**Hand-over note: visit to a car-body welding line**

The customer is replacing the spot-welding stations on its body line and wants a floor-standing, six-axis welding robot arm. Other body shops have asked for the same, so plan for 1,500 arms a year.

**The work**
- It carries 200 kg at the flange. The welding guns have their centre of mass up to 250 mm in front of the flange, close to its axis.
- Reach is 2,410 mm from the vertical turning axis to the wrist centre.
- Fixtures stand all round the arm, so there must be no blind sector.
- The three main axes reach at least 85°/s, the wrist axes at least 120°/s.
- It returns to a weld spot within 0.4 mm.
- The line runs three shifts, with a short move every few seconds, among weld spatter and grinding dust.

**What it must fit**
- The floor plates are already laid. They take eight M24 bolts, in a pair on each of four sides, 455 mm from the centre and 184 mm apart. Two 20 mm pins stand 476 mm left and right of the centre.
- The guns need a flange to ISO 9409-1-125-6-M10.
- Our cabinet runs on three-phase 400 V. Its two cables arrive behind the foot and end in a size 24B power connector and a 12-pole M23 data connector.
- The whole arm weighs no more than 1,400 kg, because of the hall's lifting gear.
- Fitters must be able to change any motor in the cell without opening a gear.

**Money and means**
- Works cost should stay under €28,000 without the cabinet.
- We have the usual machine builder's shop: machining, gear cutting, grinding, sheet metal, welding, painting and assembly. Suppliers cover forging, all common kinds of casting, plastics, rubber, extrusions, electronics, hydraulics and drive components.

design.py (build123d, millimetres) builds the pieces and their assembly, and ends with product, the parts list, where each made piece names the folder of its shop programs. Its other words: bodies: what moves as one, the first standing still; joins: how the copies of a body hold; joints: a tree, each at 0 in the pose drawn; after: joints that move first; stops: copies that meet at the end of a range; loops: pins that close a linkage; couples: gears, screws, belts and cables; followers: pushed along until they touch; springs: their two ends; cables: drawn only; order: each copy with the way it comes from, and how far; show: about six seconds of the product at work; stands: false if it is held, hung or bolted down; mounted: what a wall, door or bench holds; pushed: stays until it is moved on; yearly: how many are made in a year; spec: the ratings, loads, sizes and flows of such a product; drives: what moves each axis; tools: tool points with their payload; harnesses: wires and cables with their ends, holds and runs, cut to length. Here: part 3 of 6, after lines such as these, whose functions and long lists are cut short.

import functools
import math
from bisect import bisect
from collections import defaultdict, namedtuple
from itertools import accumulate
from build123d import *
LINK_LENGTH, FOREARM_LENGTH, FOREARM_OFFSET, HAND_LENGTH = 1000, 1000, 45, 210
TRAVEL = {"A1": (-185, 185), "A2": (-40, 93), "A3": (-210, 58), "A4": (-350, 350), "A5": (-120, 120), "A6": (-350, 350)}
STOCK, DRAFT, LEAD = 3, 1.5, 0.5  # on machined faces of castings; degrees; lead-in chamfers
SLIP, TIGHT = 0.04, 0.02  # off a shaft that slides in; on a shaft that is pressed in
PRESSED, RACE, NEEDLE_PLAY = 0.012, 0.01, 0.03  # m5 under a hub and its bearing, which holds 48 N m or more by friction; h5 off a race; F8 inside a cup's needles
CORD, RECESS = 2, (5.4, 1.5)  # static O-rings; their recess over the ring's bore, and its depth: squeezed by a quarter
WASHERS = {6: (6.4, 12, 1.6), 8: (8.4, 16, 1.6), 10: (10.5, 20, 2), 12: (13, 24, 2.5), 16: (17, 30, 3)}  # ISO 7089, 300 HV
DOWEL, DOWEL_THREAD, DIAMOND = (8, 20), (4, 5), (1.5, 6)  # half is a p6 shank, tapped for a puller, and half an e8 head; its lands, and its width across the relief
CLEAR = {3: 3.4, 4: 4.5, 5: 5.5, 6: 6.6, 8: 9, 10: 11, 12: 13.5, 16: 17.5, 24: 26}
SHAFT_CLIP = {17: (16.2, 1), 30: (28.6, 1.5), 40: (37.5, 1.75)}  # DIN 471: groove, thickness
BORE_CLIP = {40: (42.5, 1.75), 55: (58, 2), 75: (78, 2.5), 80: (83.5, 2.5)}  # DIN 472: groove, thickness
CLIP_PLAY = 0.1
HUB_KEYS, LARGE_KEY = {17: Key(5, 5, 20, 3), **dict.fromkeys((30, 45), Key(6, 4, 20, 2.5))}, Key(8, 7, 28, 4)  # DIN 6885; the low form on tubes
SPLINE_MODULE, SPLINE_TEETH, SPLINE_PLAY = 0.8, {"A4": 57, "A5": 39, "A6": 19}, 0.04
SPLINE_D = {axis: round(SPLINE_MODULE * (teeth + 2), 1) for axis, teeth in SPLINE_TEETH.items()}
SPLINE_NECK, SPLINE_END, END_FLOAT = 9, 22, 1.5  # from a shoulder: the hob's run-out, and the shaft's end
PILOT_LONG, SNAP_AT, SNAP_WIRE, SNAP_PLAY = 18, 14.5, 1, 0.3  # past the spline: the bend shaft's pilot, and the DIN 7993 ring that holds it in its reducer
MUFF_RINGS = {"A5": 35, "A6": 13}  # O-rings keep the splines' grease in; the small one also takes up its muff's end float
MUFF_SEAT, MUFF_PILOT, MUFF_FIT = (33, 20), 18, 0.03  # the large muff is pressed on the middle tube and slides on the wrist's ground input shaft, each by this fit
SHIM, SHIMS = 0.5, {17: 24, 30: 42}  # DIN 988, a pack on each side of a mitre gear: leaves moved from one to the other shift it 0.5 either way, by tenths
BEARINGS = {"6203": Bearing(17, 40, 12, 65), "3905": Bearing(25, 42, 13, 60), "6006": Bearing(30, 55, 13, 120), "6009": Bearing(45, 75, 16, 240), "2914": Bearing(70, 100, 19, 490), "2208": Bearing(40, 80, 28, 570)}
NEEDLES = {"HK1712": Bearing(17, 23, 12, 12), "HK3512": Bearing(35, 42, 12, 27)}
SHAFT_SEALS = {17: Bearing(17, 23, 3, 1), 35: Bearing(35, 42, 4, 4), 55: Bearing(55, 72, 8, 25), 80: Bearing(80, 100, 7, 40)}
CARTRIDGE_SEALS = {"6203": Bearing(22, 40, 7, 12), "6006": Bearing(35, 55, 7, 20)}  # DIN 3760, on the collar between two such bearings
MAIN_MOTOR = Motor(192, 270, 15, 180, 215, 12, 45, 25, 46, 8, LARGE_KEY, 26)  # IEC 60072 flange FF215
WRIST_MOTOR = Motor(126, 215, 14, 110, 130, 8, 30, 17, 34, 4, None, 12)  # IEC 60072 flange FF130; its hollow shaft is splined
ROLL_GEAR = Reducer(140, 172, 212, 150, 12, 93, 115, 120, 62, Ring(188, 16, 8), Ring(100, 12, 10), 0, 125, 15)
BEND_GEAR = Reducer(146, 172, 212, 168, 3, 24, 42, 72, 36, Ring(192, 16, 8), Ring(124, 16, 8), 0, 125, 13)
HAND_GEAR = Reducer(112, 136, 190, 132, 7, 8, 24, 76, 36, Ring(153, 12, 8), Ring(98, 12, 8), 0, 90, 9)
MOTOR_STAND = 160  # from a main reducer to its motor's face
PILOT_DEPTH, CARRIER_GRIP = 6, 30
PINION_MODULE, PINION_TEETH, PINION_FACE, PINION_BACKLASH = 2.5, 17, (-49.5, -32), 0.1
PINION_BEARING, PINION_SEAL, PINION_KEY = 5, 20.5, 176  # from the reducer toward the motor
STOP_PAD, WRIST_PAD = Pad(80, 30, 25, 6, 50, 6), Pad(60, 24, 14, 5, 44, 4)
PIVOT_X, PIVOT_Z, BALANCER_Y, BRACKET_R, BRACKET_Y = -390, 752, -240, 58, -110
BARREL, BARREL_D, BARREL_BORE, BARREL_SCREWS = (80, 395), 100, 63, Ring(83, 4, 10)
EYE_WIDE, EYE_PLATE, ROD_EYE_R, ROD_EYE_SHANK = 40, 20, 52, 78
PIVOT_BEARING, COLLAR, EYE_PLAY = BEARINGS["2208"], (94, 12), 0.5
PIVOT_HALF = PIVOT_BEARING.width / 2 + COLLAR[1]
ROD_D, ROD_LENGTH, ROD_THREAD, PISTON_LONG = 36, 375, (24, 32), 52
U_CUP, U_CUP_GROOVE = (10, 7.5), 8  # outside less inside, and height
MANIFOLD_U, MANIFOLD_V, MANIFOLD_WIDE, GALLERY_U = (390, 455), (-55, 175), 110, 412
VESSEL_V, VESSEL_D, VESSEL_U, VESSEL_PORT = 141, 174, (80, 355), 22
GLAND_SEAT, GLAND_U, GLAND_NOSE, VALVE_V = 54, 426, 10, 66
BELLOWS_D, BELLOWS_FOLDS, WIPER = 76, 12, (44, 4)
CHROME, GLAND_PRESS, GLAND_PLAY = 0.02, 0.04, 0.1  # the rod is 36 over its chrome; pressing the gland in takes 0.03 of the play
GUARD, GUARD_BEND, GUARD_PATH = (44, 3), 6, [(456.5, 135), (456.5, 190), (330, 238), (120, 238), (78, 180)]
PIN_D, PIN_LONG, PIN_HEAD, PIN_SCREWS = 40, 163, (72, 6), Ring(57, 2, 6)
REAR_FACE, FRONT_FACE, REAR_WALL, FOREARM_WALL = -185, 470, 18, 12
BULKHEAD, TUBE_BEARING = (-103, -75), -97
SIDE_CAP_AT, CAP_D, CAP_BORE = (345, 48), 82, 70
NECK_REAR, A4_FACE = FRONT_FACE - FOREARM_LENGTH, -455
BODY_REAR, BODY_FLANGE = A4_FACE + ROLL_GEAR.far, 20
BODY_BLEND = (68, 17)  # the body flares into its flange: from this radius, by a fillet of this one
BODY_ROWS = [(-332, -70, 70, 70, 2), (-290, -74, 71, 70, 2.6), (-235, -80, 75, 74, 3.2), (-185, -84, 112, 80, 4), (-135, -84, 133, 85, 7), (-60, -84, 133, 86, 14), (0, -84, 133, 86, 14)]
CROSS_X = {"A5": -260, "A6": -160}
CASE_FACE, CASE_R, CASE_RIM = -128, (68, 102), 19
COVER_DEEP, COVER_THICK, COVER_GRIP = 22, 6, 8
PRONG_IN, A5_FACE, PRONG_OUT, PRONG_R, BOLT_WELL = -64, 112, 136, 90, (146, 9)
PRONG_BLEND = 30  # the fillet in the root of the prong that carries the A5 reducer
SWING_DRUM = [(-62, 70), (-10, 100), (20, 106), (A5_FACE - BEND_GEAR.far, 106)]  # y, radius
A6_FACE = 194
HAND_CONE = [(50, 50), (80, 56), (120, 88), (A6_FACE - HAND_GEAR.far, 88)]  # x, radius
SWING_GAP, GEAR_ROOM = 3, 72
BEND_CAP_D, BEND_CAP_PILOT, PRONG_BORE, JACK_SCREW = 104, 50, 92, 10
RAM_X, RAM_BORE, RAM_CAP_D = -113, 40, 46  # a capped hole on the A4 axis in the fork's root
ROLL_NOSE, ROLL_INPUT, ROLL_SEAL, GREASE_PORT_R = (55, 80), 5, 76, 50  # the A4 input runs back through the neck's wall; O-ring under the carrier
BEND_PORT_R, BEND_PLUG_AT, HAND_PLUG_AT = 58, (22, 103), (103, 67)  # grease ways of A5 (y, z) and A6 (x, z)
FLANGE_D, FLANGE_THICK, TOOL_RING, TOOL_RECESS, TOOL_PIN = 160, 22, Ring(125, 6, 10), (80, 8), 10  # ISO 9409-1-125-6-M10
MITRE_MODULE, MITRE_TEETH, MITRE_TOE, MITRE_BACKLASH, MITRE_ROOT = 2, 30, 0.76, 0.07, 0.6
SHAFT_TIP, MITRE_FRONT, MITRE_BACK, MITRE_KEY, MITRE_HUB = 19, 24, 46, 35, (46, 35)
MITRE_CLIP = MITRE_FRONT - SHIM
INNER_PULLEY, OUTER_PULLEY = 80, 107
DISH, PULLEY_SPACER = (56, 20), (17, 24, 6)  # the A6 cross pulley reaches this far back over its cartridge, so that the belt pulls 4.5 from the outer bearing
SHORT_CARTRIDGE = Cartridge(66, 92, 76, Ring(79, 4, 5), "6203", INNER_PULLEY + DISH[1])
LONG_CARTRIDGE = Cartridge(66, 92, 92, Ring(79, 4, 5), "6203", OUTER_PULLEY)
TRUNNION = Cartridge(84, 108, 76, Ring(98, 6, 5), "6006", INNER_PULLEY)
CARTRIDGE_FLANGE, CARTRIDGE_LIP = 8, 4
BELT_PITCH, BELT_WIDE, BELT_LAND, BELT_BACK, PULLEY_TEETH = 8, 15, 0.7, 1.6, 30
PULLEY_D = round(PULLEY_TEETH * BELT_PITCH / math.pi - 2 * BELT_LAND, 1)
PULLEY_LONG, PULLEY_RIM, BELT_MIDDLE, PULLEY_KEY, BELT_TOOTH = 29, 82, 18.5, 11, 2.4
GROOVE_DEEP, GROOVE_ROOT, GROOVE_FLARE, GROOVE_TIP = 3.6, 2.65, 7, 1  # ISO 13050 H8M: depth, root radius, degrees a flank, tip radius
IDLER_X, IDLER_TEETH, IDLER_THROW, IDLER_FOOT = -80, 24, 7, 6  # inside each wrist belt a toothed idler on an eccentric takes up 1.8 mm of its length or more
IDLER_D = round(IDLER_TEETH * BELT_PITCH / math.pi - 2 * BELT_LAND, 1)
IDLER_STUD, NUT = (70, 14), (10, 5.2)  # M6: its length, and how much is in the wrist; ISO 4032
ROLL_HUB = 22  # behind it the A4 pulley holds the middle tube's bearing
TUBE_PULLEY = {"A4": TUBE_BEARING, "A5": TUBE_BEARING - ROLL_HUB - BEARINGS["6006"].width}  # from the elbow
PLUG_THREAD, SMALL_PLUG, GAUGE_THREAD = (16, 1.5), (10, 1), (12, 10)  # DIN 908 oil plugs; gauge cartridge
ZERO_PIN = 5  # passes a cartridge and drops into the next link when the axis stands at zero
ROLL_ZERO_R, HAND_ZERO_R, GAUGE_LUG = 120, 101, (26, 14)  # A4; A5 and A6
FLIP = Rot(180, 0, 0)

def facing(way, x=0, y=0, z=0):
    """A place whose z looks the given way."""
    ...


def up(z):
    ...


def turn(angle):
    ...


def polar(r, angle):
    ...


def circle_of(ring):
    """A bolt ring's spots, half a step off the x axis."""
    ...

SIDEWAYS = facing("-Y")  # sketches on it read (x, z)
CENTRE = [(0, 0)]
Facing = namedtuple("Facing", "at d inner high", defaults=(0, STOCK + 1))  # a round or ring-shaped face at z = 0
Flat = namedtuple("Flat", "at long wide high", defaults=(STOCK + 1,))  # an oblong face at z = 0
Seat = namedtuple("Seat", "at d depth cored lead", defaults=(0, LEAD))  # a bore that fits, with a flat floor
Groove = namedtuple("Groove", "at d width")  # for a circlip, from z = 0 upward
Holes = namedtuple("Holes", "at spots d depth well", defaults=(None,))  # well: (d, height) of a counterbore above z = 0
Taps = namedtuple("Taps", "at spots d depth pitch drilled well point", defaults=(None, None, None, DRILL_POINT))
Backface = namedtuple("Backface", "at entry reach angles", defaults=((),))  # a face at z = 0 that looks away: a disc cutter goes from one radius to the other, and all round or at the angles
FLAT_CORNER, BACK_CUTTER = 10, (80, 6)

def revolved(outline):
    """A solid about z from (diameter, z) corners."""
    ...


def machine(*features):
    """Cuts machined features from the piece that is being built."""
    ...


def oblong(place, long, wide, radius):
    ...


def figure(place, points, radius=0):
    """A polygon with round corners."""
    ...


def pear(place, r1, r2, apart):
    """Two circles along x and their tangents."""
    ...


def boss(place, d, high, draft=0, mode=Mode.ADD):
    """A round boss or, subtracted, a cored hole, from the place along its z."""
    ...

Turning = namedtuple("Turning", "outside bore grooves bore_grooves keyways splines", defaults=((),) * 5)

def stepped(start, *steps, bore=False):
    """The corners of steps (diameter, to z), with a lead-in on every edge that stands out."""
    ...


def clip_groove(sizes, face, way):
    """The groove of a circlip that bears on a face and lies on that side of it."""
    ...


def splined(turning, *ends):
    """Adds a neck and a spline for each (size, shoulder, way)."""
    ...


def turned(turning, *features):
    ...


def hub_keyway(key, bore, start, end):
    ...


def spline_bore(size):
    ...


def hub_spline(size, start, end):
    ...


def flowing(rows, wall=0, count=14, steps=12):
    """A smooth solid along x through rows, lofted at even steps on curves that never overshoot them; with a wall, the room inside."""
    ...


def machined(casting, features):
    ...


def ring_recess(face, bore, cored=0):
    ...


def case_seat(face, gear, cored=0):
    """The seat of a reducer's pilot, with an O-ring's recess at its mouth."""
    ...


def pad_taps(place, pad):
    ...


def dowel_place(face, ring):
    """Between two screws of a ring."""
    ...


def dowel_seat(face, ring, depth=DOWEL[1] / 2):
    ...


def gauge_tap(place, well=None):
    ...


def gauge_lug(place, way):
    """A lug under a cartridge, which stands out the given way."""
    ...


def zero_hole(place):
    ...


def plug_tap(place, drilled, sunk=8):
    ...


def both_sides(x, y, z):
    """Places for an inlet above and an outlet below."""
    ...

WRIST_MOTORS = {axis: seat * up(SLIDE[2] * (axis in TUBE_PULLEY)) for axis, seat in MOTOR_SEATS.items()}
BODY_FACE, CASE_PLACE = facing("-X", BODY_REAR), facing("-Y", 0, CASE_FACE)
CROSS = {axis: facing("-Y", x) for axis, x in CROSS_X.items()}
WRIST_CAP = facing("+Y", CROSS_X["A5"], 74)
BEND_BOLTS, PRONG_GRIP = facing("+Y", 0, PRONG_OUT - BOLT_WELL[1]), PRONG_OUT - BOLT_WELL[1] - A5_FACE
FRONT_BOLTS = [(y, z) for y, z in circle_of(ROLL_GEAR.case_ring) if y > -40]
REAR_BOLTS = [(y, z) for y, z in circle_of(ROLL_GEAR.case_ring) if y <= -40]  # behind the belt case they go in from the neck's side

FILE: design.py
BODY_GAUGES = [facing("+X", BODY_REAR + GAUGE_LUG[1], 0, ROLL_ZERO_R), BEND_BOLTS * Pos(0, HAND_ZERO_R)]
RAM_HOLE = facing("+X", RAM_X)
# The wrist runs in grease. Each reducer and each gear room is filled through one plug until it comes out at the other; lip seals bear the 0.15 bar of warming up.
ROLL_PLUGS = both_sides(BODY_REAR + 50, 0, 68)
BODY_PLUGS = both_sides(CROSS_X["A5"] + 15, 0, 70) + both_sides(CROSS_X["A6"] - 26, 0, 76)
GREASE_PORTS = [(0, side * GREASE_PORT_R) for side in (-1, 1)]
IDLER = BEARINGS["3905"]
IDLER_SEAT = SIDEWAYS * Pos(IDLER_X, (PULLEY_D - IDLER_D) / 2 + IDLER_THROW, INNER_PULLEY + BELT_MIDDLE - IDLER.width / 2 - IDLER_FOOT) * turn(-90)
IDLER_SEATS = {"A6": IDLER_SEAT, "A5": IDLER_SEAT * up(IDLER_FOOT + IDLER.width + NUT[1] + 2 * WASHERS[6][2])}
A5_BUFFERS = [Rot(0, side * (TRAVEL["A5"][1] + 1), 0) * facing(way, HAND_CONE[2][0] + WRIST_PAD.wide / 2 + 2, 0, -side * (HAND_CONE[2][1] + WRIST_PAD.high)) * turn(90) for side, way in ((1, "+Z"), (-1, "-Z"))]


def cover_screws():
    """Round the belt case's rim."""
    rear, front = (r - CASE_RIM / 2 for r in CASE_R)
    upper = [(CROSS_X["A5"] * (1 - k / 4), rear + (front - rear) * k / 4) for k in range(5)] + [polar(front, 32), (CROSS_X["A5"] + polar(rear, 150)[0], polar(rear, 150)[1])]
    return upper + [(x, -z) for x, z in upper]


def cartridge_seat(apex, cartridge, depth):
    mouth = apex * up(cartridge.seat)
    return [
        Facing(mouth, cartridge.flange + 2, cartridge.spigot - 20),
        ring_recess(mouth, cartridge.spigot, cartridge.spigot - 8),
        Seat(mouth * up(-RECESS[1]), cartridge.spigot, depth - RECESS[1], cartridge.spigot - 8),
        Taps(mouth, circle_of(cartridge.ring), 5, 10, drilled=15),
    ]


CASE_MIDDLE, CASE_FLAT = (CROSS_X["A5"] - CASE_R[0] + CASE_R[1]) / 2, (sum(CASE_R) - CROSS_X["A5"] + 20, 2 * CASE_R[1] + 20)
BODY_CUTS = [
    Flat(CASE_PLACE * Pos(CASE_MIDDLE, 0), *CASE_FLAT),
    Taps(CASE_PLACE, cover_screws(), 6, 14),
    *cartridge_seat(CROSS["A5"], LONG_CARTRIDGE, LONG_CARTRIDGE.seat - 15),
    *cartridge_seat(CROSS["A6"], SHORT_CARTRIDGE, SHORT_CARTRIDGE.seat - 15),
    *cartridge_seat(SIDEWAYS, TRUNNION, TRUNNION.seat + PRONG_IN + 1),
    Taps(IDLER_SEAT, CENTRE, 6, IDLER_STUD[1], well=(34, STOCK + 1)),
    Seat(facing("+Y", 0, PRONG_OUT), *BOLT_WELL),
    Seat(BEND_BOLTS, PRONG_BORE, PRONG_GRIP + STOCK + 1),
    Backface(BEND_BOLTS * up(-PRONG_GRIP), 0, (BEND_GEAR.carrier + 4 - BACK_CUTTER[0]) / 2),
    dowel_seat(BEND_BOLTS, BEND_GEAR.carrier_ring, PRONG_GRIP + 1),
    Holes(BEND_BOLTS, circle_of(BEND_GEAR.carrier_ring), CLEAR[8], PRONG_GRIP + 1),
    Facing(WRIST_CAP, CAP_D + 2, CAP_BORE - 24, 16),
    Seat(WRIST_CAP, CAP_BORE, 56, CAP_BORE - 8),
    Facing(BODY_FACE, ROLL_GEAR.flange + 6, 40),
    Flat(BODY_GAUGES[0] * FLIP * up(GAUGE_LUG[1]), 3 * GAUGE_LUG[0], GAUGE_LUG[0] + 8),
    gauge_tap(BODY_GAUGES[0] * FLIP * up(GAUGE_LUG[1])),
    *case_seat(BODY_FACE, ROLL_GEAR, 44),
    Holes(BODY_FACE * up(-PILOT_DEPTH), GREASE_PORTS, 6, ROLL_PLUGS[0].position.X - BODY_REAR - PILOT_DEPTH),
    Seat(BODY_FACE * up(-PILOT_DEPTH), BEARINGS["6006"].d, CROSS_X["A5"] - MITRE_BACK - BODY_REAR - PILOT_DEPTH, 44),
    Groove(facing("-X", CROSS_X["A5"] - MITRE_BACK - BEARINGS["6006"].width), BORE_CLIP[55][0], BORE_CLIP[55][1] + CLIP_PLAY),
    Seat(facing("-X", CROSS_X["A5"] + 24), BEARINGS["6203"].d - TIGHT, CROSS_X["A6"] - MITRE_BACK - CROSS_X["A5"] - 24, lead=0),
    Groove(facing("-X", CROSS_X["A6"] - MITRE_BACK - BEARINGS["6203"].width), BORE_CLIP[40][0], BORE_CLIP[40][1] + CLIP_PLAY),
    Holes(BODY_FACE, FRONT_BOLTS, CLEAR[8], BODY_FLANGE + 1),
    Backface(BODY_FACE * up(-BODY_FLANGE), ROLL_ZERO_R + 60, (ROLL_GEAR.case_ring.circle + BACK_CUTTER[0]) / 2 - 9, [math.degrees(math.atan2(z, y)) for y, z in FRONT_BOLTS]),
    Backface(BODY_FACE * up(-GAUGE_LUG[1]), ROLL_ZERO_R + 60, ROLL_ZERO_R + BACK_CUTTER[0] / 2 - 11, [-90]),
    Taps(BODY_FACE, REAR_BOLTS, 8, 19),
    Facing(RAM_HOLE, RAM_CAP_D + 2, 0, 20),
    Seat(RAM_HOLE, RAM_BORE, 18),
    gauge_tap(BODY_GAUGES[1], well=(21, 8)),
    *[plug_tap(place, abs(place.position.Z) - 20) for place in BODY_PLUGS],
    *[plug_tap(place, 22) for place in ROLL_PLUGS],
]
BODY_JIG_HOLES = [pad_taps(place, WRIST_PAD) for place in A5_BUFFERS]


def hand_outline(gap):
    return [(0, HAND_CONE[0][0]), *[(2 * (r + gap), x - gap / 2) for x, r in HAND_CONE[:-1]]]


def swing_room():
    """What the swing housing and its reducer sweep until the buffers are crushed, and the buffers' pockets. It leaves a pad for the carrier."""
    reach, far = TRAVEL["A5"][1] + 2.5, 260
    with BuildPart() as room:
        drum = [(2 * (r + SWING_GAP + 1), y) for y, r in SWING_DRUM[1:-1]]
        add(facing("+Y") * revolved([(0, PRONG_IN), (2 * SWING_DRUM[0][1] + 10, PRONG_IN), *drum, (drum[-1][0], A5_FACE + 1), (0, A5_FACE + 1)]))
        fillet(room.edges().sort_by(Axis.Y)[-1], PRONG_BLEND)
        rim = [(SWING_DRUM[2][0], drum[-1][0] / 2), (A5_FACE + 1, drum[-1][0] / 2)]
        extrude(figure(facing("+X"), [*rim, *[(y, -z) for y, z in rim[::-1]]], PRONG_BLEND), amount=far)
        add(facing("+Y") * revolved([(0, A5_FACE + 1), (BEND_GEAR.carrier + 3, A5_FACE + 1), (BEND_GEAR.carrier + 1, A5_FACE - STOCK), (0, A5_FACE - STOCK)]), mode=Mode.SUBTRACT)
        way_in = [(PRONG_IN, SWING_DRUM[0][1] + SWING_GAP), SWING_DRUM[1]]
        extrude(figure(facing("+X"), [*way_in, *[(y, -z) for y, z in way_in[::-1]]]), amount=far)
        side = [(x, d / 2) for d, x in hand_outline(SWING_GAP - 1)[1:]]
        revolve(figure(Rot(0, -reach, 0), [*side, (far, side[-1][1]), (far, -side[-1][1]), *[(x, -y) for x, y in side[::-1]]]), Axis.Y, 2 * reach)
        hand = hand_outline(SWING_GAP)
        for angle in (-reach, reach):
            add(Rot(0, angle, 0) * facing("+X") * turn(90) * revolved([*hand, (hand[-1][0], far), (0, far)]))
        for place in A5_BUFFERS:
            extrude(oblong(place, WRIST_PAD.long + 6, WRIST_PAD.wide + 6, 4), amount=2 * WRIST_PAD.high)
    return room.part


def gear_rooms(past):
    """The cored rooms of the two mitre pairs, with their mouths."""
    with BuildPart() as rooms:
        for x, far in zip(CROSS_X.values(), (40, 96)):
            add(facing("+Y", x) * revolved([(0, -100), (60, -100), (60, -42), (GEAR_ROOM + 2, -36), (GEAR_ROOM + 2, far - 8), (GEAR_ROOM - 14, far), (0, far)]))
            boss(facing("-X", x), GEAR_ROOM - 2, MITRE_BACK - CARTRIDGE_LIP)
        boss(facing("-X", CROSS_X["A6"]), 35, 80)
        boss(facing("-X", CROSS_X["A5"]), 50, CROSS_X["A5"] - BODY_REAR + past)
        boss(WRIST_CAP * up(-45), CAP_BORE - 6, 45 + past)
    return rooms.part


@functools.cache
def wrist_body_skin():
    with BuildPart() as skin:
        add(flowing(BODY_ROWS))
        boss(BODY_FACE * up(-BODY_FLANGE - 2), ROLL_GEAR.flange, BODY_FLANGE + STOCK + 2)
        with BuildPart():
            root, (waist, blend) = facing("+X", BODY_REAR + BODY_FLANGE + 2), BODY_BLEND
            boss(root, 2 * (waist + blend), blend)
            with Locations(root * up(blend)):
                Torus(waist + blend, blend, mode=Mode.SUBTRACT)
        with BuildPart() as case:
            extrude(pear(facing("-Y", CROSS_X["A5"], -40), *CASE_R, -CROSS_X["A5"]), amount=STOCK - CASE_FACE - 40)
            fillet(case.faces().sort_by(Axis.Y)[-1].edges(), 40)
        add(facing("+Y") * revolved([(0, A5_FACE - 4), (2 * PRONG_R, A5_FACE - 4), (2 * PRONG_R, PRONG_OUT - 8), (2 * PRONG_R - 16, PRONG_OUT), (0, PRONG_OUT)]))
        boss(WRIST_CAP * up(-30), CAP_D + 8, 30 + STOCK, 3)
        gauge_lug(BODY_GAUGES[0], "+Z")
        gauge_lug(BODY_GAUGES[1], "-Z")
    return skin.part


@functools.cache
def wrist_body_casting():
    with BuildPart() as body:
        add(wrist_body_skin())
        add(swing_room(), mode=Mode.SUBTRACT)
        with BuildPart(mode=Mode.SUBTRACT):  # the belts' room
            extrude(pear(CROSS["A6"] * up(TRUNNION.seat + STOCK), 51, 61, -CROSS_X["A6"]), amount=80)
            extrude(pear(CROSS["A5"] * up(LONG_CARTRIDGE.seat + STOCK), CASE_R[0] - CASE_RIM, 62, -CROSS_X["A5"]), amount=60)
            extrude(pear(CROSS["A5"] * up(-CASE_FACE - 16), CASE_R[0] - CASE_RIM + 0.5, CASE_R[1] - CASE_RIM, -CROSS_X["A5"]), amount=50)
            boss(IDLER_SEAT * up(STOCK) * FLIP, 30, 20, mode=Mode.SUBTRACT)
        add(gear_rooms(20), mode=Mode.SUBTRACT)
        boss(SIDEWAYS * up(40), TRUNNION.spigot - 6, 50, mode=Mode.SUBTRACT)
        boss(facing("+Y", 0, A5_FACE - 10), PRONG_BORE - 2 * STOCK, 50, mode=Mode.SUBTRACT)
    return body.part


def make_wrist_body():
    return machined(wrist_body_casting(), BODY_CUTS + BODY_JIG_HOLES)

COVER_CUTS = [Flat(facing("-Z", CASE_MIDDLE), *CASE_FLAT), Holes(up(COVER_GRIP), cover_screws(), CLEAR[6], COVER_GRIP + 1, (11, COVER_DEEP - COVER_GRIP))]


def wrist_cover_casting():
    rim = Pos(CROSS_X["A5"], 0, -STOCK)
    with BuildPart() as cover:
        extrude(pear(rim, *CASE_R, -CROSS_X["A5"]), amount=COVER_DEEP + STOCK, taper=2)
        fillet(cover.faces().sort_by(Axis.Z)[-1].edges(), COVER_DEEP - COVER_GRIP - 1)
        with BuildPart(mode=Mode.SUBTRACT) as room:
            extrude(pear(rim, *(r - CASE_RIM for r in CASE_R), -CROSS_X["A5"]), amount=COVER_DEEP + STOCK - COVER_THICK, taper=3)
            fillet(room.faces().sort_by(Axis.Z)[-1].edges(), 5)
    return cover.part


def make_wrist_cover():
    return machined(wrist_cover_casting(), COVER_CUTS)


BEND_CAP = Turning(stepped(-PRONG_GRIP - 5, (BEND_CAP_PILOT - SLIP, 1 - PRONG_GRIP), (PRONG_BORE + 4 * TIGHT, 0), (BEND_CAP_D, BOLT_WELL[1])))
JACK_TAP = Taps(up(BOLT_WELL[1]), CENTRE, JACK_SCREW, BOLT_WELL[1] + PRONG_GRIP + 9)  # a screw run in against the carrier lifts the cap; a set screw under the paint closes it


def make_bend_cap():
    """Centres the A5 carrier on the prong."""
    return turned(BEND_CAP, JACK_TAP)


SWING_FACE, HAND_FACE, SWING_BACK = facing("+Y", 0, SWING_DRUM[-1][0]), facing("+X", HAND_CONE[-1][0]), facing("-Y", 0, SWING_DRUM[0][0])
SWING_GAUGE = facing("-X", HAND_CONE[-1][0] - GAUGE_LUG[1], HAND_ZERO_R)
BEND_PLUGS, HAND_PLUGS = both_sides(0, *BEND_PLUG_AT), both_sides(HAND_PLUG_AT[0], 0, HAND_PLUG_AT[1])
BEND_PORTS = [(0, side * BEND_PORT_R) for side in (-1, 1)]
# The hand's second bearing takes 5 kN at rest and 14.5 at the peak of A4. A lip seal on the trunnion shuts it in
SWING_BEARING, SWING_SEAL = BEARINGS["2914"], SHAFT_SEALS[80]
SWING_SUNK = SWING_SEAL.width + LEAD
SWING_CUTS = [
    Facing(SWING_FACE, BEND_GEAR.flange + 4, BEND_GEAR.pilot - 20, 12),
    *case_seat(SWING_FACE, BEND_GEAR, BEND_GEAR.pilot - 10),
    Taps(SWING_FACE, circle_of(BEND_GEAR.case_ring), 8, 19),
    Flat(facing("+Y", SWING_GAUGE.position.X - 12, HAND_CONE[-1][1] + 2), 24, 3 * GAUGE_LUG[0], GAUGE_LUG[0]),
    Flat(HAND_FACE * Pos(HAND_ZERO_R, 0), GAUGE_LUG[0] + 8, 3 * GAUGE_LUG[0]),
    gauge_tap(HAND_FACE * Pos(HAND_ZERO_R, 0)),
    Facing(SWING_BACK, 2 * SWING_DRUM[0][1] + 4, 80),
    Seat(SWING_BACK, SWING_BEARING.d - 2 * TIGHT, SWING_SUNK + SWING_BEARING.width, 90),
    Facing(HAND_FACE, 2 * HAND_CONE[-1][1] + 6, HAND_GEAR.pilot - 20),
    *case_seat(HAND_FACE, HAND_GEAR, HAND_GEAR.pilot - 10),
    Taps(HAND_FACE, circle_of(HAND_GEAR.case_ring), 8, 20),
    *cartridge_seat(facing("+X"), LONG_CARTRIDGE, LONG_CARTRIDGE.seat - 30),
    *[plug_tap(place, 60) for place in BEND_PLUGS],
    Holes(facing("+Y", 0, A5_FACE - BEND_GEAR.length - 1), BEND_PORTS, 6, A5_FACE - BEND_GEAR.length - 1 - BEND_PLUG_AT[0]),
    *[Taps(place, CENTRE, SMALL_PLUG[0], 11, SMALL_PLUG[1], 19, (17, 16)) for place in HAND_PLUGS],
]


def swing_housing_skin():
    with BuildPart() as skin:
        drum = [(2 * r, y) for y, r in SWING_DRUM]
        add(facing("+Y") * revolved([(0, drum[0][1] - STOCK), (drum[0][0] - 4, drum[0][1] - STOCK), *drum[1:-1], (drum[-1][0], drum[-1][1] + STOCK), (0, drum[-1][1] + STOCK)]))
        add(facing("+X") * revolved([*hand_outline(0), (2 * HAND_CONE[-1][1], HAND_CONE[-1][0] + STOCK), (0, HAND_CONE[-1][0] + STOCK)]))
        extrude(oblong(Pos(HAND_CONE[-1][0] - GAUGE_LUG[1] / 2, HAND_ZERO_R - 4), GAUGE_LUG[1] + 2 * STOCK - 1, 32, 2), amount=GAUGE_LUG[0] / 2, both=True, taper=DRAFT)
    return skin.part


def swing_housing_room(past):
    with BuildPart() as room:
        boss(SWING_BACK * up(past) * FLIP, 94, 110 + past)
        boss(facing("+Y", 0, A5_FACE - BEND_GEAR.length - 2), BEND_GEAR.pilot - 6, 32 + past)
        floor, seat, end = A6_FACE - HAND_GEAR.length - 2, LONG_CARTRIDGE.seat + STOCK, HAND_CONE[-1][0] + past
        add(facing("+X") * revolved([(0, 0), (60, 0), (60, seat), (100, seat), (112, floor), (HAND_GEAR.pilot - 6, floor), (HAND_GEAR.pilot - 6, end), (0, end)]))
    return room.part


def make_swing_housing():
    with BuildPart() as housing:
        add(swing_housing_skin())
        add(swing_housing_room(10), mode=Mode.SUBTRACT)
        machine(*SWING_CUTS)
    return housing.part


FLANGE_SEAT, FLANGE_SKIRT = A6_FACE - HAND_LENGTH, 2 * HAND_ZERO_R + 10  # the skirt shields the reducer's seal and has the zero hole
TOOL_FLANGE = Turning(stepped(-FLANGE_THICK, (FLANGE_SKIRT, FLANGE_SEAT), (FLANGE_D, 0)), stepped(-FLANGE_THICK, (HAND_GEAR.carrier, FLANGE_SEAT), (40, -TOOL_RECESS[1]), (TOOL_RECESS[0], 0), bore=True))
FLANGE_CUTS = [
    Holes(up(-9), circle_of(HAND_GEAR.carrier_ring), CLEAR[8], 8, (14, 10)),
    Taps(Location(), circle_of(TOOL_RING), TOOL_RING.screw, 15),
    Seat(Pos(TOOL_RING.circle / 2, 0), TOOL_PIN, 12),
]
FLANGE_JIG_HOLES = [zero_hole(Pos(HAND_ZERO_R, 0, FLANGE_SEAT)), Holes(dowel_place(up(FLANGE_SEAT) * FLIP, HAND_GEAR.carrier_ring), CENTRE, DOWEL[0], DOWEL[1] / 2)]


def make_tool_flange():
    return turned(TOOL_FLANGE, *FLANGE_CUTS, *FLANGE_JIG_HOLES)


GAUGE_CARTRIDGE = Turning(stepped(-GAUGE_THREAD[1], (GAUGE_THREAD[0], 0), (20, 8), (16, 18)), [(ZERO_PIN, -GAUGE_THREAD[1]), (ZERO_PIN, 18)], [(9.4, -3, 0)])


def make_gauge_cartridge():
    """Guides the setting pin to a zero hole in the next link; each of the six axes has one."""
    return turned(GAUGE_CARTRIDGE)


# ================================================================ pinions, shafts, pulleys and gears
SEATED = 0.01  # k6 under a bearing
PINION = Turning(stepped(PINION_FACE[0], (PINION_MODULE * (PINION_TEETH + 2), PINION_FACE[1]), (35.5, PINION_BEARING), (30 + SEATED, 32), (28, MOTOR_STAND - 10), (MAIN_MOTOR.bore - SLIP, MOTOR_STAND + 35)), grooves=[clip_groove(SHAFT_CLIP[30], PINION_BEARING + BEARINGS["6006"].width, 1)], keyways=[(LARGE_KEY, MAIN_MOTOR.bore, PINION_KEY)])
APEX = {axis: FOREARM_LENGTH + x for axis, x in CROSS_X.items()}  # from the elbow
PULLEY_BACK = {axis: x - PULLEY_LONG for axis, x in TUBE_PULLEY.items()}
SLEEVE_END, PULLEY_BOSS = INNER_PULLEY + PULLEY_LONG + 4, 8
MOTOR_SPLINE = WRIST_MOTOR.depth - SPLINE_END - END_FLOAT  # a shaft's shoulder behind the motor's face
BEND_INPUT, HAND_INPUT, INPUT_PILOT = A5_FACE - BEND_GEAR.length + 1, A6_FACE - HAND_GEAR.length, 12
# The wrist is a closed unit with its own input shafts. It plugs onto the forearm's three, whose ends are staggered: A4 into the reducer's nose, A5 and A6 into muffs inside it.
STAGGER = SPLINE_END + END_FLOAT
ARM_SHOULDER = {axis: FOREARM_LENGTH + A4_FACE - ROLL_NOSE[1] - END_FLOAT + k * STAGGER + MUFF_SEAT[1] * (k > 0) for k, axis in enumerate(SPLINE_TEETH)}
ARM_END = {axis: z + SPLINE_END for axis, z in ARM_SHOULDER.items()}
WRIST_SHOULDER = {"A6": ARM_END["A6"] + STAGGER, "A5": ARM_END["A6"] + 2 * STAGGER}
WRIST_END = {axis: z - SPLINE_END for axis, z in WRIST_SHOULDER.items()}
MUFF_START, MUFF_END = ARM_SHOULDER["A5"] - MUFF_SEAT[1], WRIST_SHOULDER["A5"] + MUFF_PILOT
MUFF_SEAL = MUFF_END - 5
SEALED_CUP = 17  # a seat for a needle cup with a seal before it


def keyed(d, *places):
    return [(HUB_KEYS[d], d, z) for z in places]


def wrist_input(axis, cup, race_end, bearing):
    """Spline, race, collar, and the seat of a bearing and a mitre gear."""
    (d, _, width, _), apex, race = BEARINGS[bearing], APEX[axis], NEEDLES[cup].bore
    collar = apex - MITRE_BACK - width
    outside = stepped(WRIST_END[axis], (SPLINE_D[axis], WRIST_SHOULDER[axis]), (race - RACE, race_end), (race + 3, collar), (d + PRESSED, apex - SHAFT_TIP))
    return splined(Turning(outside, grooves=[clip_groove(SHAFT_CLIP[d], apex - MITRE_CLIP, 1)], keyways=keyed(d, apex - MITRE_KEY)), (axis, WRIST_SHOULDER[axis], -1))


TUBE_START = {"A4": TUBE_BEARING - ROLL_HUB + LEAD, "A5": PULLEY_BACK["A5"] - 5}
OUTER_TUBE = splined(Turning(
    stepped(TUBE_START["A4"], (45 + PRESSED, TUBE_BEARING + BEARINGS["6009"].width), (48, ARM_SHOULDER["A4"]), (SPLINE_D["A4"], ARM_END["A4"])),
    stepped(TUBE_START["A4"], (36, ARM_END["A4"]), bore=True),
    keyways=keyed(45, TUBE_PULLEY["A4"] - PULLEY_KEY),
), ("A4", ARM_SHOULDER["A4"], 1))
MIDDLE_TUBE = splined(Turning(
    stepped(TUBE_START["A5"], (30 + PRESSED, TUBE_BEARING - ROLL_HUB), (34, MUFF_START), (MUFF_SEAT[0] + MUFF_FIT, ARM_SHOULDER["A5"]), (SPLINE_D["A5"], ARM_END["A5"])),
    stepped(TUBE_START["A5"], (22, ARM_END["A5"]), bore=True),
    [clip_groove(SHAFT_CLIP[30], PULLEY_BACK["A5"], -1)],
    keyways=keyed(30, TUBE_PULLEY["A5"] - PULLEY_KEY),
), ("A5", ARM_SHOULDER["A5"], 1))
# Free for 730 between motor and muff, the inner shaft whirls at 4500 rpm; it runs at 3000.
INNER_SHAFT = splined(
    Turning(stepped(REAR_FACE - MOTOR_SPLINE - SPLINE_END, (SPLINE_D["A6"], REAR_FACE - MOTOR_SPLINE), (WRIST_MOTOR.bore - TIGHT, REAR_FACE + WRIST_MOTOR.nose), (20, ARM_SHOULDER["A6"]), (SPLINE_D["A6"], ARM_END["A6"]))),
    ("A6", REAR_FACE - MOTOR_SPLINE, -1),
    ("A6", ARM_SHOULDER["A6"], 1),
)
HOLLOW_INPUT = wrist_input("A5", "HK3512", FOREARM_LENGTH + BODY_REAR + 10, "6006")._replace(bore=stepped(WRIST_END["A5"], (NEEDLES["HK1712"].d, WRIST_END["A5"] + SEALED_CUP), (22, APEX["A5"] - SHAFT_TIP), bore=True))
SOLID_INPUT = wrist_input("A6", "HK1712", WRIST_SHOULDER["A5"], "6203")
BEND_SNAP = -BEND_INPUT - SPLINE_END - SNAP_AT
SNAP_GROOVE = (INPUT_PILOT - 2 * SNAP_WIRE - CLIP_PLAY, *(BEND_SNAP + side * (SNAP_WIRE / 2 + CLIP_PLAY) for side in (-1, 1)))  # the ring sinks right into it on its way through the bore
BEND_SHAFT = splined(Turning(
    stepped(-BEND_INPUT - SPLINE_END - PILOT_LONG, (INPUT_PILOT - TIGHT, -BEND_INPUT - SPLINE_END), (SPLINE_D["A6"], -BEND_INPUT), (17 - RACE, OUTER_PULLEY + PULLEY_BOSS - LEAD), (17 + PRESSED, OUTER_PULLEY + PULLEY_LONG + 4)),
    grooves=[SNAP_GROOVE, clip_groove(SHAFT_CLIP[17], OUTER_PULLEY + PULLEY_BOSS, -1), clip_groove(SHAFT_CLIP[17], OUTER_PULLEY + PULLEY_LONG, 1)],
    keyways=keyed(17, OUTER_PULLEY + BELT_MIDDLE),
), ("A6", -BEND_INPUT, -1))
MUFFS = {
    "A5": Turning(
        stepped(MUFF_START + LEAD, (42, MUFF_END)),
        stepped(MUFF_START + LEAD, (MUFF_SEAT[0], ARM_SHOULDER["A5"]), (spline_bore("A5"), WRIST_SHOULDER["A5"] - END_FLOAT), (MUFF_RINGS["A5"] - RACE + MUFF_FIT, MUFF_END), bore=True),
        bore_grooves=[(MUFF_RINGS["A5"] + 1.6 * CORD, MUFF_SEAL - RECESS[0] / 4, MUFF_SEAL + RECESS[0] / 4)],
    ),
    "A6": Turning(*(stepped(ARM_SHOULDER["A6"] + END_FLOAT, (d, WRIST_SHOULDER["A6"]), bore=bore) for d, bore in ((25, False), (spline_bore("A6"), True)))),
}


def gear_shaft(cartridge, reducer=None):
    """A mitre gear's shaft: gear, two bearings against the collar that the seal runs on, then a pulley or, with a reducer's place, a spline."""
    d, _, width, _ = BEARINGS[cartridge.bearing]
    steps, clip = [(d + PRESSED, MITRE_BACK + width), (CARTRIDGE_SEALS[cartridge.bearing].bore, cartridge.outer - width)], clip_groove(SHAFT_CLIP[d], MITRE_CLIP, -1)
    if reducer:
        return splined(Turning(stepped(SHAFT_TIP, *steps, (d + PRESSED, reducer), (SPLINE_D["A6"], reducer + SPLINE_END)), grooves=[clip], keyways=keyed(d, MITRE_KEY)), ("A6", reducer, 1))
    end, key = cartridge.outer + PULLEY_LONG, cartridge.outer + PULLEY_KEY + PULLEY_SPACER[2] * (cartridge is SHORT_CARTRIDGE)
    return Turning(stepped(SHAFT_TIP, *steps, (d + PRESSED, end + 4)), grooves=[clip, clip_groove(SHAFT_CLIP[d], end, 1)], keyways=keyed(d, MITRE_KEY, key))


def cartridge_turning(cartridge):
    seat, start, end = BEARINGS[cartridge.bearing].d, MITRE_BACK - CARTRIDGE_LIP, cartridge.outer + 5
    steps = [(cartridge.spigot - SLIP, cartridge.seat), (cartridge.flange, cartridge.seat + CARTRIDGE_FLANGE), (seat + 12, end)]
    if cartridge is TRUNNION:
        shoulder = -SWING_DRUM[0][0] - SWING_SUNK
        start, steps = shoulder - SWING_BEARING.width, [(SWING_BEARING.bore - TIGHT, shoulder), (SWING_SEAL.bore, -PRONG_IN - 1), *steps]
    return Turning(stepped(start, *steps), stepped(start, (seat - 6, MITRE_BACK), (seat, end), bore=True), bore_grooves=[clip_groove(BORE_CLIP[seat], cartridge.outer, 1)])


def cartridge_holes(cartridge):
    return Holes(up(cartridge.seat + CARTRIDGE_FLANGE), circle_of(cartridge.ring), CLEAR[5], CARTRIDGE_FLANGE + 1)


BEND_SLEEVE = gear_shaft(TRUNNION)._replace(bore=stepped(SHAFT_TIP, (21.5, SLEEVE_END - SEALED_CUP), (NEEDLES["HK1712"].d, SLEEVE_END), bore=True))


def make_outer_tube():
    return turned(OUTER_TUBE)


def make_middle_tube():
    return turned(MIDDLE_TUBE)


def make_inner_shaft():
    return turned(INNER_SHAFT)


def make_hollow_input_shaft():
    return turned(HOLLOW_INPUT)


def make_solid_input_shaft():
    return turned(SOLID_INPUT)


def muff(axis):
    with BuildPart() as coupling:
        add(turned(MUFFS[axis]))
        hub_spline(axis, ARM_SHOULDER[axis], WRIST_SHOULDER[axis])
    return coupling.part


def make_large_muff():
    return muff("A5")


def make_small_muff():
    return muff("A6")


def make_bend_shaft():
    return turned(BEND_SHAFT)


def make_bend_sleeve():
    return turned(BEND_SLEEVE)


def make_long_cross_shaft():
    return turned(gear_shaft(LONG_CARTRIDGE))


def make_short_cross_shaft():
    return turned(gear_shaft(SHORT_CARTRIDGE))


def make_flange_shaft():
    return turned(gear_shaft(LONG_CARTRIDGE, HAND_INPUT))


def make_long_cartridge():
    return turned(cartridge_turning(LONG_CARTRIDGE), cartridge_holes(LONG_CARTRIDGE))


def make_short_cartridge():
    return turned(cartridge_turning(SHORT_CARTRIDGE), cartridge_holes(SHORT_CARTRIDGE))


def make_trunnion():
    return turned(cartridge_turning(TRUNNION), cartridge_holes(TRUNNION))


def gap_flank(module, teeth, backlash, count):
    """Points (radial, across) on one flank of an involute gap of 20 degrees, from the root to past the tip."""
    pitch, angle = module * teeth / 2, math.radians(20)
    base, root = pitch * math.cos(angle), pitch - 1.25 * module
    low, out = max(base, root), []
    for k in range(count):
        r = low + (pitch + 1.1 * module - low) * k / (count - 1)
        roll = math.acos(base / r)
        out.append((r, math.degrees((math.pi * module + 2 * backlash) / (4 * pitch) + math.tan(roll) - roll - math.tan(angle) + angle)))
    return [polar(root, out[0][1]), *[polar(r, a) for r, a in out]]


def cut_teeth(teeth, start, end, module=PINION_MODULE, backlash=PINION_BACKLASH):
    flank = gap_flank(module, teeth, backlash, 7)
    with BuildSketch(Plane.XY.offset(start), mode=Mode.PRIVATE) as gap:
        with BuildLine():
            Polyline((flank[0][0], 0), *dict.fromkeys(flank[:2]))
            Spline(*flank[1:])
            Line(flank[-1], (flank[-1][0] + 2, 0))
            mirror(about=Plane.XZ)
        make_face()
    extrude([(turn(k * 360 / teeth) * gap.sketch).face() for k in range(teeth)], amount=end - start, dir=(0, 0, 1), mode=Mode.SUBTRACT)


def make_input_pinion():
    with BuildPart() as pinion:
        add(turned(PINION))
        cut_teeth(PINION_TEETH, *PINION_FACE)
    return pinion.part


MITRE_CONE = MITRE_MODULE * MITRE_TEETH / math.sqrt(2)


def on_cone(share, height, across=0):
    """A point of a mitre gear: its share of the cone distance, and its height over the pitch cone at the heel."""
    return (share * (MITRE_CONE + height) / math.sqrt(2), share * across, share * (MITRE_CONE - height) / math.sqrt(2))


def mitre_gap(share):
    flank = [(r - MITRE_CONE, across) for r, across in gap_flank(MITRE_MODULE, MITRE_TEETH * math.sqrt(2), MITRE_BACKLASH, 9)]
    (floor, corner), foot = flank[0], flank[2]
    half = [(floor, corner - MITRE_ROOT), (floor + 0.25 * MITRE_ROOT, corner - 0.25 * MITRE_ROOT), foot, flank[5], flank[9]]
    left, right = ([on_cone(share, height, side * across) for height, across in half[::side]] for side in (1, -1))
    arcs = [Edge.make_three_point_arc(*spots[k : k + 3]) for spots in (left, right) for k in (0, 2)]
    return Wire([*arcs[:2], Edge.make_line(left[-1], right[0]), *arcs[2:], Edge.make_line(right[-1], left[0])])


def mitre_gear(bore):
    """Runs at 9.4 m/s, so it comes from a gear maker, generated, case-hardened and ground. 29 N m give 280 MPa at the root; 4.5 of rim stand over the larger keyway, under teeth 3.4 deep."""
    inner = MITRE_CONE - MITRE_FRONT * math.sqrt(2) / MITRE_TOE
    dish, toe, heel, back = [(2 * r, z) for r, _, z in (on_cone(MITRE_TOE, inner), on_cone(MITRE_TOE, MITRE_MODULE), on_cone(1, MITRE_MODULE), on_cone(1, -2 * MITRE_MODULE))]
    hub, end = min(MITRE_HUB[0], 2 * bore - 4), MITRE_BACK - SHIM
    gap = Solid.make_loft([mitre_gap(share) for share in (MITRE_TOE - 0.06, 1.06)], ruled=True)
    with BuildPart() as gear:
        add(turned(Turning([toe, heel, back, MITRE_HUB, (hub, MITRE_HUB[1]), (hub, end)], [dish, *stepped(MITRE_FRONT, (bore, end), bore=True)])))
        add([turn(k * 360 / MITRE_TEETH) * gap for k in range(MITRE_TEETH)], mode=Mode.SUBTRACT)
        hub_keyway(HUB_KEYS[bore], bore, MITRE_FRONT, MITRE_BACK)
    return gear.part


# The two pulleys of a belt have their flanges on opposite sides. Teeth run from the flange to the open side.
Pulley = namedtuple("Pulley", "turning teeth keyed d count", defaults=(None, PULLEY_D, PULLEY_TEETH))
TEETH_FROM, TEETH_TO = BELT_MIDDLE - BELT_WIDE / 2 - 1, BELT_MIDDLE + BELT_WIDE / 2 + 1
END_SCREW = 35  # from the motor's face to the seat of the screw that holds its pulley


def hub_pulley(bore, start=0):
    steps = [(bore + 9, PULLEY_BOSS), (PULLEY_RIM, TEETH_FROM), (PULLEY_D, PULLEY_LONG)]
    return Pulley(Turning(stepped(start, *steps[bool(start) :]), stepped(start, (bore, PULLEY_LONG), bore=True)), (TEETH_FROM, PULLEY_LONG), bore)


def roll_pulley():
    seat, clip = BEARINGS["6006"].d, ROLL_HUB + BEARINGS["6006"].width
    outside = stepped(0, (54, PULLEY_BOSS), (PULLEY_RIM, TEETH_FROM), (PULLEY_D, PULLEY_LONG), (seat + 11, clip + 3.5))
    return Pulley(Turning(outside, stepped(0, (45 - TIGHT, ROLL_HUB), (seat, clip + 3.5), bore=True), bore_grooves=[clip_groove(BORE_CLIP[seat], clip, 1)]), (TEETH_FROM, PULLEY_LONG), 45)


def motor_pulley(axis):
    start, end = (TUBE_PULLEY[axis] - z - WRIST_MOTORS[axis].position.X for z in (TEETH_TO, TEETH_FROM))
    outside = stepped(-MOTOR_SPLINE - SPLINE_END, (SPLINE_D["A6"], -MOTOR_SPLINE), (WRIST_MOTOR.bore - TIGHT, WRIST_MOTOR.nose), (30, start - 2), (PULLEY_RIM, start), (PULLEY_D, end))
    bore = [(CLEAR[6], outside[0][1]), (CLEAR[6], END_SCREW), (11, END_SCREW), (11, end)]
    return Pulley(splined(Turning(outside, bore), ("A6", -MOTOR_SPLINE, -1)), (start, end))


PULLEYS = {
    "cross": Pulley(Turning(stepped(0, (26, TEETH_FROM), (PULLEY_D, TEETH_TO), (PULLEY_RIM, PULLEY_LONG)), stepped(0, (17, PULLEY_LONG), bore=True)), (TEETH_TO, TEETH_FROM), 17),
    "dished": Pulley(Turning(
        stepped(TEETH_FROM, (PULLEY_D, TEETH_TO), (PULLEY_RIM, PULLEY_LONG), (DISH[0] + 8, PULLEY_LONG + 4), (30, DISH[1] + PULLEY_LONG)),
        stepped(TEETH_FROM, (DISH[0], DISH[1] + PULLEY_SPACER[2]), (17, DISH[1] + PULLEY_LONG), bore=True),
    ), (TEETH_TO, TEETH_FROM), 17),
    "bend": hub_pulley(17, PULLEY_BOSS),
    "sleeve": hub_pulley(30),
    "roll": roll_pulley(),
    "idler": Pulley(Turning(stepped(-5, (IDLER.d + 8, -2), (IDLER_D, BELT_WIDE)), stepped(-5, (IDLER.d - 4, 0), (IDLER.d - TIGHT, BELT_WIDE), bore=True)), (-2, BELT_WIDE), None, IDLER_D, IDLER_TEETH),
    "long": motor_pulley("A4"),
    "short": motor_pulley("A5"),
}


def groove_flank(d, off=0):
    """One side of a belt groove, or a line that far off it: the centres of root and tip, and the points where root, flank and tip end."""
    root, along, across = Vector(d / 2 - GROOVE_DEEP + GROOVE_ROOT, 0), Vector(polar(1, GROOVE_FLARE)), Vector(polar(1, 90 + GROOVE_FLARE))
    foot = root + across * (GROOVE_ROOT + GROOVE_TIP)
    tip = foot + along * (math.sqrt((d / 2 - GROOVE_TIP) ** 2 - foot.dot(across) ** 2) - foot.dot(along))
    return root, tip, [root + across * (GROOVE_ROOT - off), tip - across * (GROOVE_TIP + off), tip.normalized() * (d / 2 + off)]


def toothed_pulley(pulley):
    _, _, (low, high, crest) = groove_flank(pulley.d)
    with BuildSketch() as groove:
        with BuildLine():
            RadiusArc((pulley.d / 2 - GROOVE_DEEP, 0), low, GROOVE_ROOT)
            Line(low, high)
            RadiusArc(high, crest, -GROOVE_TIP)
            Polyline(crest, crest * 1.05, (crest.X * 1.05, 0))
            mirror(about=Plane.XZ)
        make_face()
    with BuildPart() as wheel:
        add(turned(pulley.turning))
        extrude([(up(pulley.teeth[0]) * turn(k * 360 / pulley.count) * groove.sketch).face() for k in range(pulley.count)], amount=pulley.teeth[1] - pulley.teeth[0], dir=(0, 0, 1), mode=Mode.SUBTRACT)
        if pulley.keyed:
            hub_keyway(HUB_KEYS[pulley.keyed], pulley.keyed, 0, pulley.turning.bore[-1][1])
    return wheel.part


ECCENTRIC_HIGH = IDLER_FOOT + IDLER.width
ECCENTRIC = Turning(stepped(0, (IDLER.bore + 4, IDLER_FOOT), (IDLER.bore + SEATED, ECCENTRIC_HIGH)))
ECCENTRIC_HOLES = [Holes(up(ECCENTRIC_HIGH), [(-IDLER_THROW, 0)], CLEAR[6], ECCENTRIC_HIGH + 1), Holes(up(ECCENTRIC_HIGH), [(6, -6), (6, 6)], 4, 6)]  # a pin wrench turns it, and holds it while its nut is tightened


def make_idler_eccentric():
    return turned(ECCENTRIC, *ECCENTRIC_HOLES)


def make_idler_pulley():
    return toothed_pulley(PULLEYS["idler"])


def make_cross_pulley():
    return toothed_pulley(PULLEYS["cross"])


def make_dished_pulley():
    return toothed_pulley(PULLEYS["dished"])


def make_bend_pulley():
    return toothed_pulley(PULLEYS["bend"])


def make_sleeve_pulley():
    return toothed_pulley(PULLEYS["sleeve"])


def make_roll_pulley():
    return toothed_pulley(PULLEYS["roll"])


def make_long_motor_pulley():
    return toothed_pulley(PULLEYS["long"])


def make_short_motor_pulley():
    return toothed_pulley(PULLEYS["short"])


# ================================================================ balancer
# 21 cm2 pull on a lever of 215. With nitrogen at 90 bar and oil to 100 bar, link upright, the stroke of 237 ends at 125 bar and 5500 N m.
# That leaves A2 3800 N m at most, in any pose, empty or with 200 kg at 250 beyond the flange.
def eye_cuts():
    faces = [facing(way, 0, side * EYE_WIDE / 2) for side, way in ((1, "+Y"), (-1, "-Y"))]
    (_, d, wide, _), (groove, clip) = PIVOT_BEARING, BORE_CLIP[PIVOT_BEARING.d]
    return [
        *[Facing(face, 2 * ROD_EYE_R + 4, d - 20) for face in faces],
        Seat(faces[0], d - TIGHT, (EYE_WIDE + wide) / 2, d - 16),
        Seat(faces[1], d - 6, (EYE_WIDE - wide) / 2 + 1, d - 16),
        Groove(facing("+Y", 0, wide / 2), groove, clip + CLIP_PLAY),
    ]


EYE_SEAT, EYE_BOLTS = facing("+X", BARREL[0] + 5), facing("-X", BARREL[0] - EYE_PLATE)
CYLINDER_EYE_CUTS = [
    *eye_cuts(),
    Flat(EYE_SEAT, MANIFOLD_WIDE + 20, MANIFOLD_WIDE + 20, 6),
    Seat(EYE_SEAT, BARREL_D, 5),
    Holes(EYE_SEAT * up(-5), [(26, 0)], 4, EYE_PLATE + 4),  # vent behind the piston
    Holes(EYE_BOLTS, circle_of(BARREL_SCREWS), CLEAR[10], EYE_PLATE + 1, (17, 4)),
]
ROD_EYE_CUTS = [*eye_cuts(), Flat(facing("-X", -ROD_EYE_SHANK), 60, 70, 6), Taps(facing("-X", -ROD_EYE_SHANK), CENTRE, ROD_THREAD[0], ROD_THREAD[1] + 5, drilled=43)]


def eye_casting(radius, shank, wide, plate=False):
    with BuildPart() as eye:
        with BuildSketch(Plane(SIDEWAYS)) as outline:
            Circle(radius)
            with Locations((shank / 2, 0)):
                Rectangle(abs(shank), wide)
            fillet(outline.vertices(), 3)
        extrude(amount=EYE_WIDE / 2 - 2, both=True, taper=2)
        if plate:
            extrude(oblong(SIDEWAYS * Pos(BARREL[0] - 7.5, 0), EYE_PLATE + 11, MANIFOLD_WIDE + 2, 4), amount=MANIFOLD_WIDE / 2, both=True, taper=1)
        add(SIDEWAYS * revolved([(0, -EYE_WIDE / 2 - STOCK), (COLLAR[0] + 1, -EYE_WIDE / 2 - STOCK), (COLLAR[0] + 7, 0), (COLLAR[0] + 1, EYE_WIDE / 2 + STOCK), (0, EYE_WIDE / 2 + STOCK)]))
        boss(SIDEWAYS * up(-EYE_WIDE), PIVOT_BEARING.d - 12, 2 * EYE_WIDE, mode=Mode.SUBTRACT)
    return eye.part


def cylinder_eye_casting():
    return eye_casting(BRACKET_R - 2, BARREL[0] - 10, 86, plate=True)


def rod_eye_casting():
    return eye_casting(ROD_EYE_R, -ROD_EYE_SHANK - STOCK, 46)


def make_cylinder_eye():
    return machined(cylinder_eye_casting(), CYLINDER_EYE_CUTS)


def make_rod_eye():
    return machined(rod_eye_casting(), ROD_EYE_CUTS)


BARREL_TUBE = Turning(stepped(BARREL[0], (BARREL_D - 0.1, BARREL[0] + 8), (BARREL_D, BARREL[1] - 8), (BARREL_D - 0.1, BARREL[1])), stepped(BARREL[0], (BARREL_BORE, BARREL[1] - RECESS[1]), (68, BARREL[1]), bore=True))
BARREL_TAPS = [Taps(place, circle_of(BARREL_SCREWS), 10, 24) for place in (facing("-Z", 0, 0, BARREL[0]), up(BARREL[1]))]
PISTON_SEAL_U, ROD_SEAL_U, GLAND_SEAL_U, GLAND_SEAL = -(PISTON_LONG + U_CUP_GROOVE) / 2, GLAND_U + 20, GLAND_U + 6, GLAND_SEAT - 2 * CORD
PISTON = Turning(stepped(-PISTON_LONG, (BARREL_BORE - 0.1, 0)), grooves=[(BARREL_BORE - U_CUP[0], PISTON_SEAL_U, PISTON_SEAL_U + U_CUP_GROOVE)])
PISTON_TAP = Taps(Location(), CENTRE, ROD_THREAD[0], ROD_THREAD[1] + 5, drilled=43)  # blind, so that no oil passes along the thread
BARE_ROD, GLAND_END = ROD_D - 2 * CHROME, MANIFOLD_U[1] + GLAND_NOSE
WIPER_U = GLAND_END - WIPER[1] - 2
PISTON_ROD = Turning(
    [*stepped(-ROD_THREAD[1], (ROD_THREAD[0], 0), (BARE_ROD, ROD_LENGTH))[:-2], (BARE_ROD, ROD_LENGTH - 4), (ROD_D - 3, ROD_LENGTH), (ROD_THREAD[0], ROD_LENGTH), *stepped(ROD_LENGTH, (ROD_THREAD[0], ROD_LENGTH + ROD_THREAD[1]))[2:]],  # bevelled for the seal's lip
    grooves=[(19.6, -6, 0), (19.6, ROD_LENGTH, ROD_LENGTH + 6)],
)
ROD_GLAND = Turning(
    stepped(GLAND_U - 5, (BARREL_BORE - 1, GLAND_U), (GLAND_SEAT + GLAND_PRESS, MANIFOLD_U[1]), (GLAND_SEAT - 2, GLAND_END)),
    stepped(GLAND_U - 5, (ROD_D + GLAND_PLAY, GLAND_END), bore=True),
    [(GLAND_SEAT - 2 * RECESS[1], GLAND_SEAL_U - RECESS[0] / 4, GLAND_SEAL_U + RECESS[0] / 4)],
    [(ROD_D + U_CUP[0], ROD_SEAL_U - U_CUP_GROOVE, ROD_SEAL_U), (WIPER[0], WIPER_U, WIPER_U + WIPER[1])],
)
PIN_CLIP = BALANCER_Y - PIVOT_HALF - BRACKET_Y
BALANCER_PIN = Turning(stepped(-PIN_LONG, (PIN_D - RACE, 0), PIN_HEAD), grooves=[clip_groove(SHAFT_CLIP[PIN_D], PIN_CLIP, -1)])
PIN_HOLES = [Holes(up(PIN_HEAD[1]), circle_of(PIN_SCREWS), CLEAR[6], PIN_HEAD[1] + 1)]
VESSEL_PLACE, GALLERY_PLUG = facing("-Z", 0, VESSEL_V, MANIFOLD_U[0] + 1), facing("+Y", 0, MANIFOLD_V[1] - 1, GALLERY_U)

GAUGE_PORT, VALVE_PORT = (facing("-X", 1 - MANIFOLD_WIDE / 2, v, GALLERY_U) for v in (0, VALVE_V))
MANIFOLD_BOLTS, GUARD_SCREWS = up(MANIFOLD_U[1] - 11), [(side * 11, GUARD_PATH[0][1] + 14) for side in (-1, 1)]
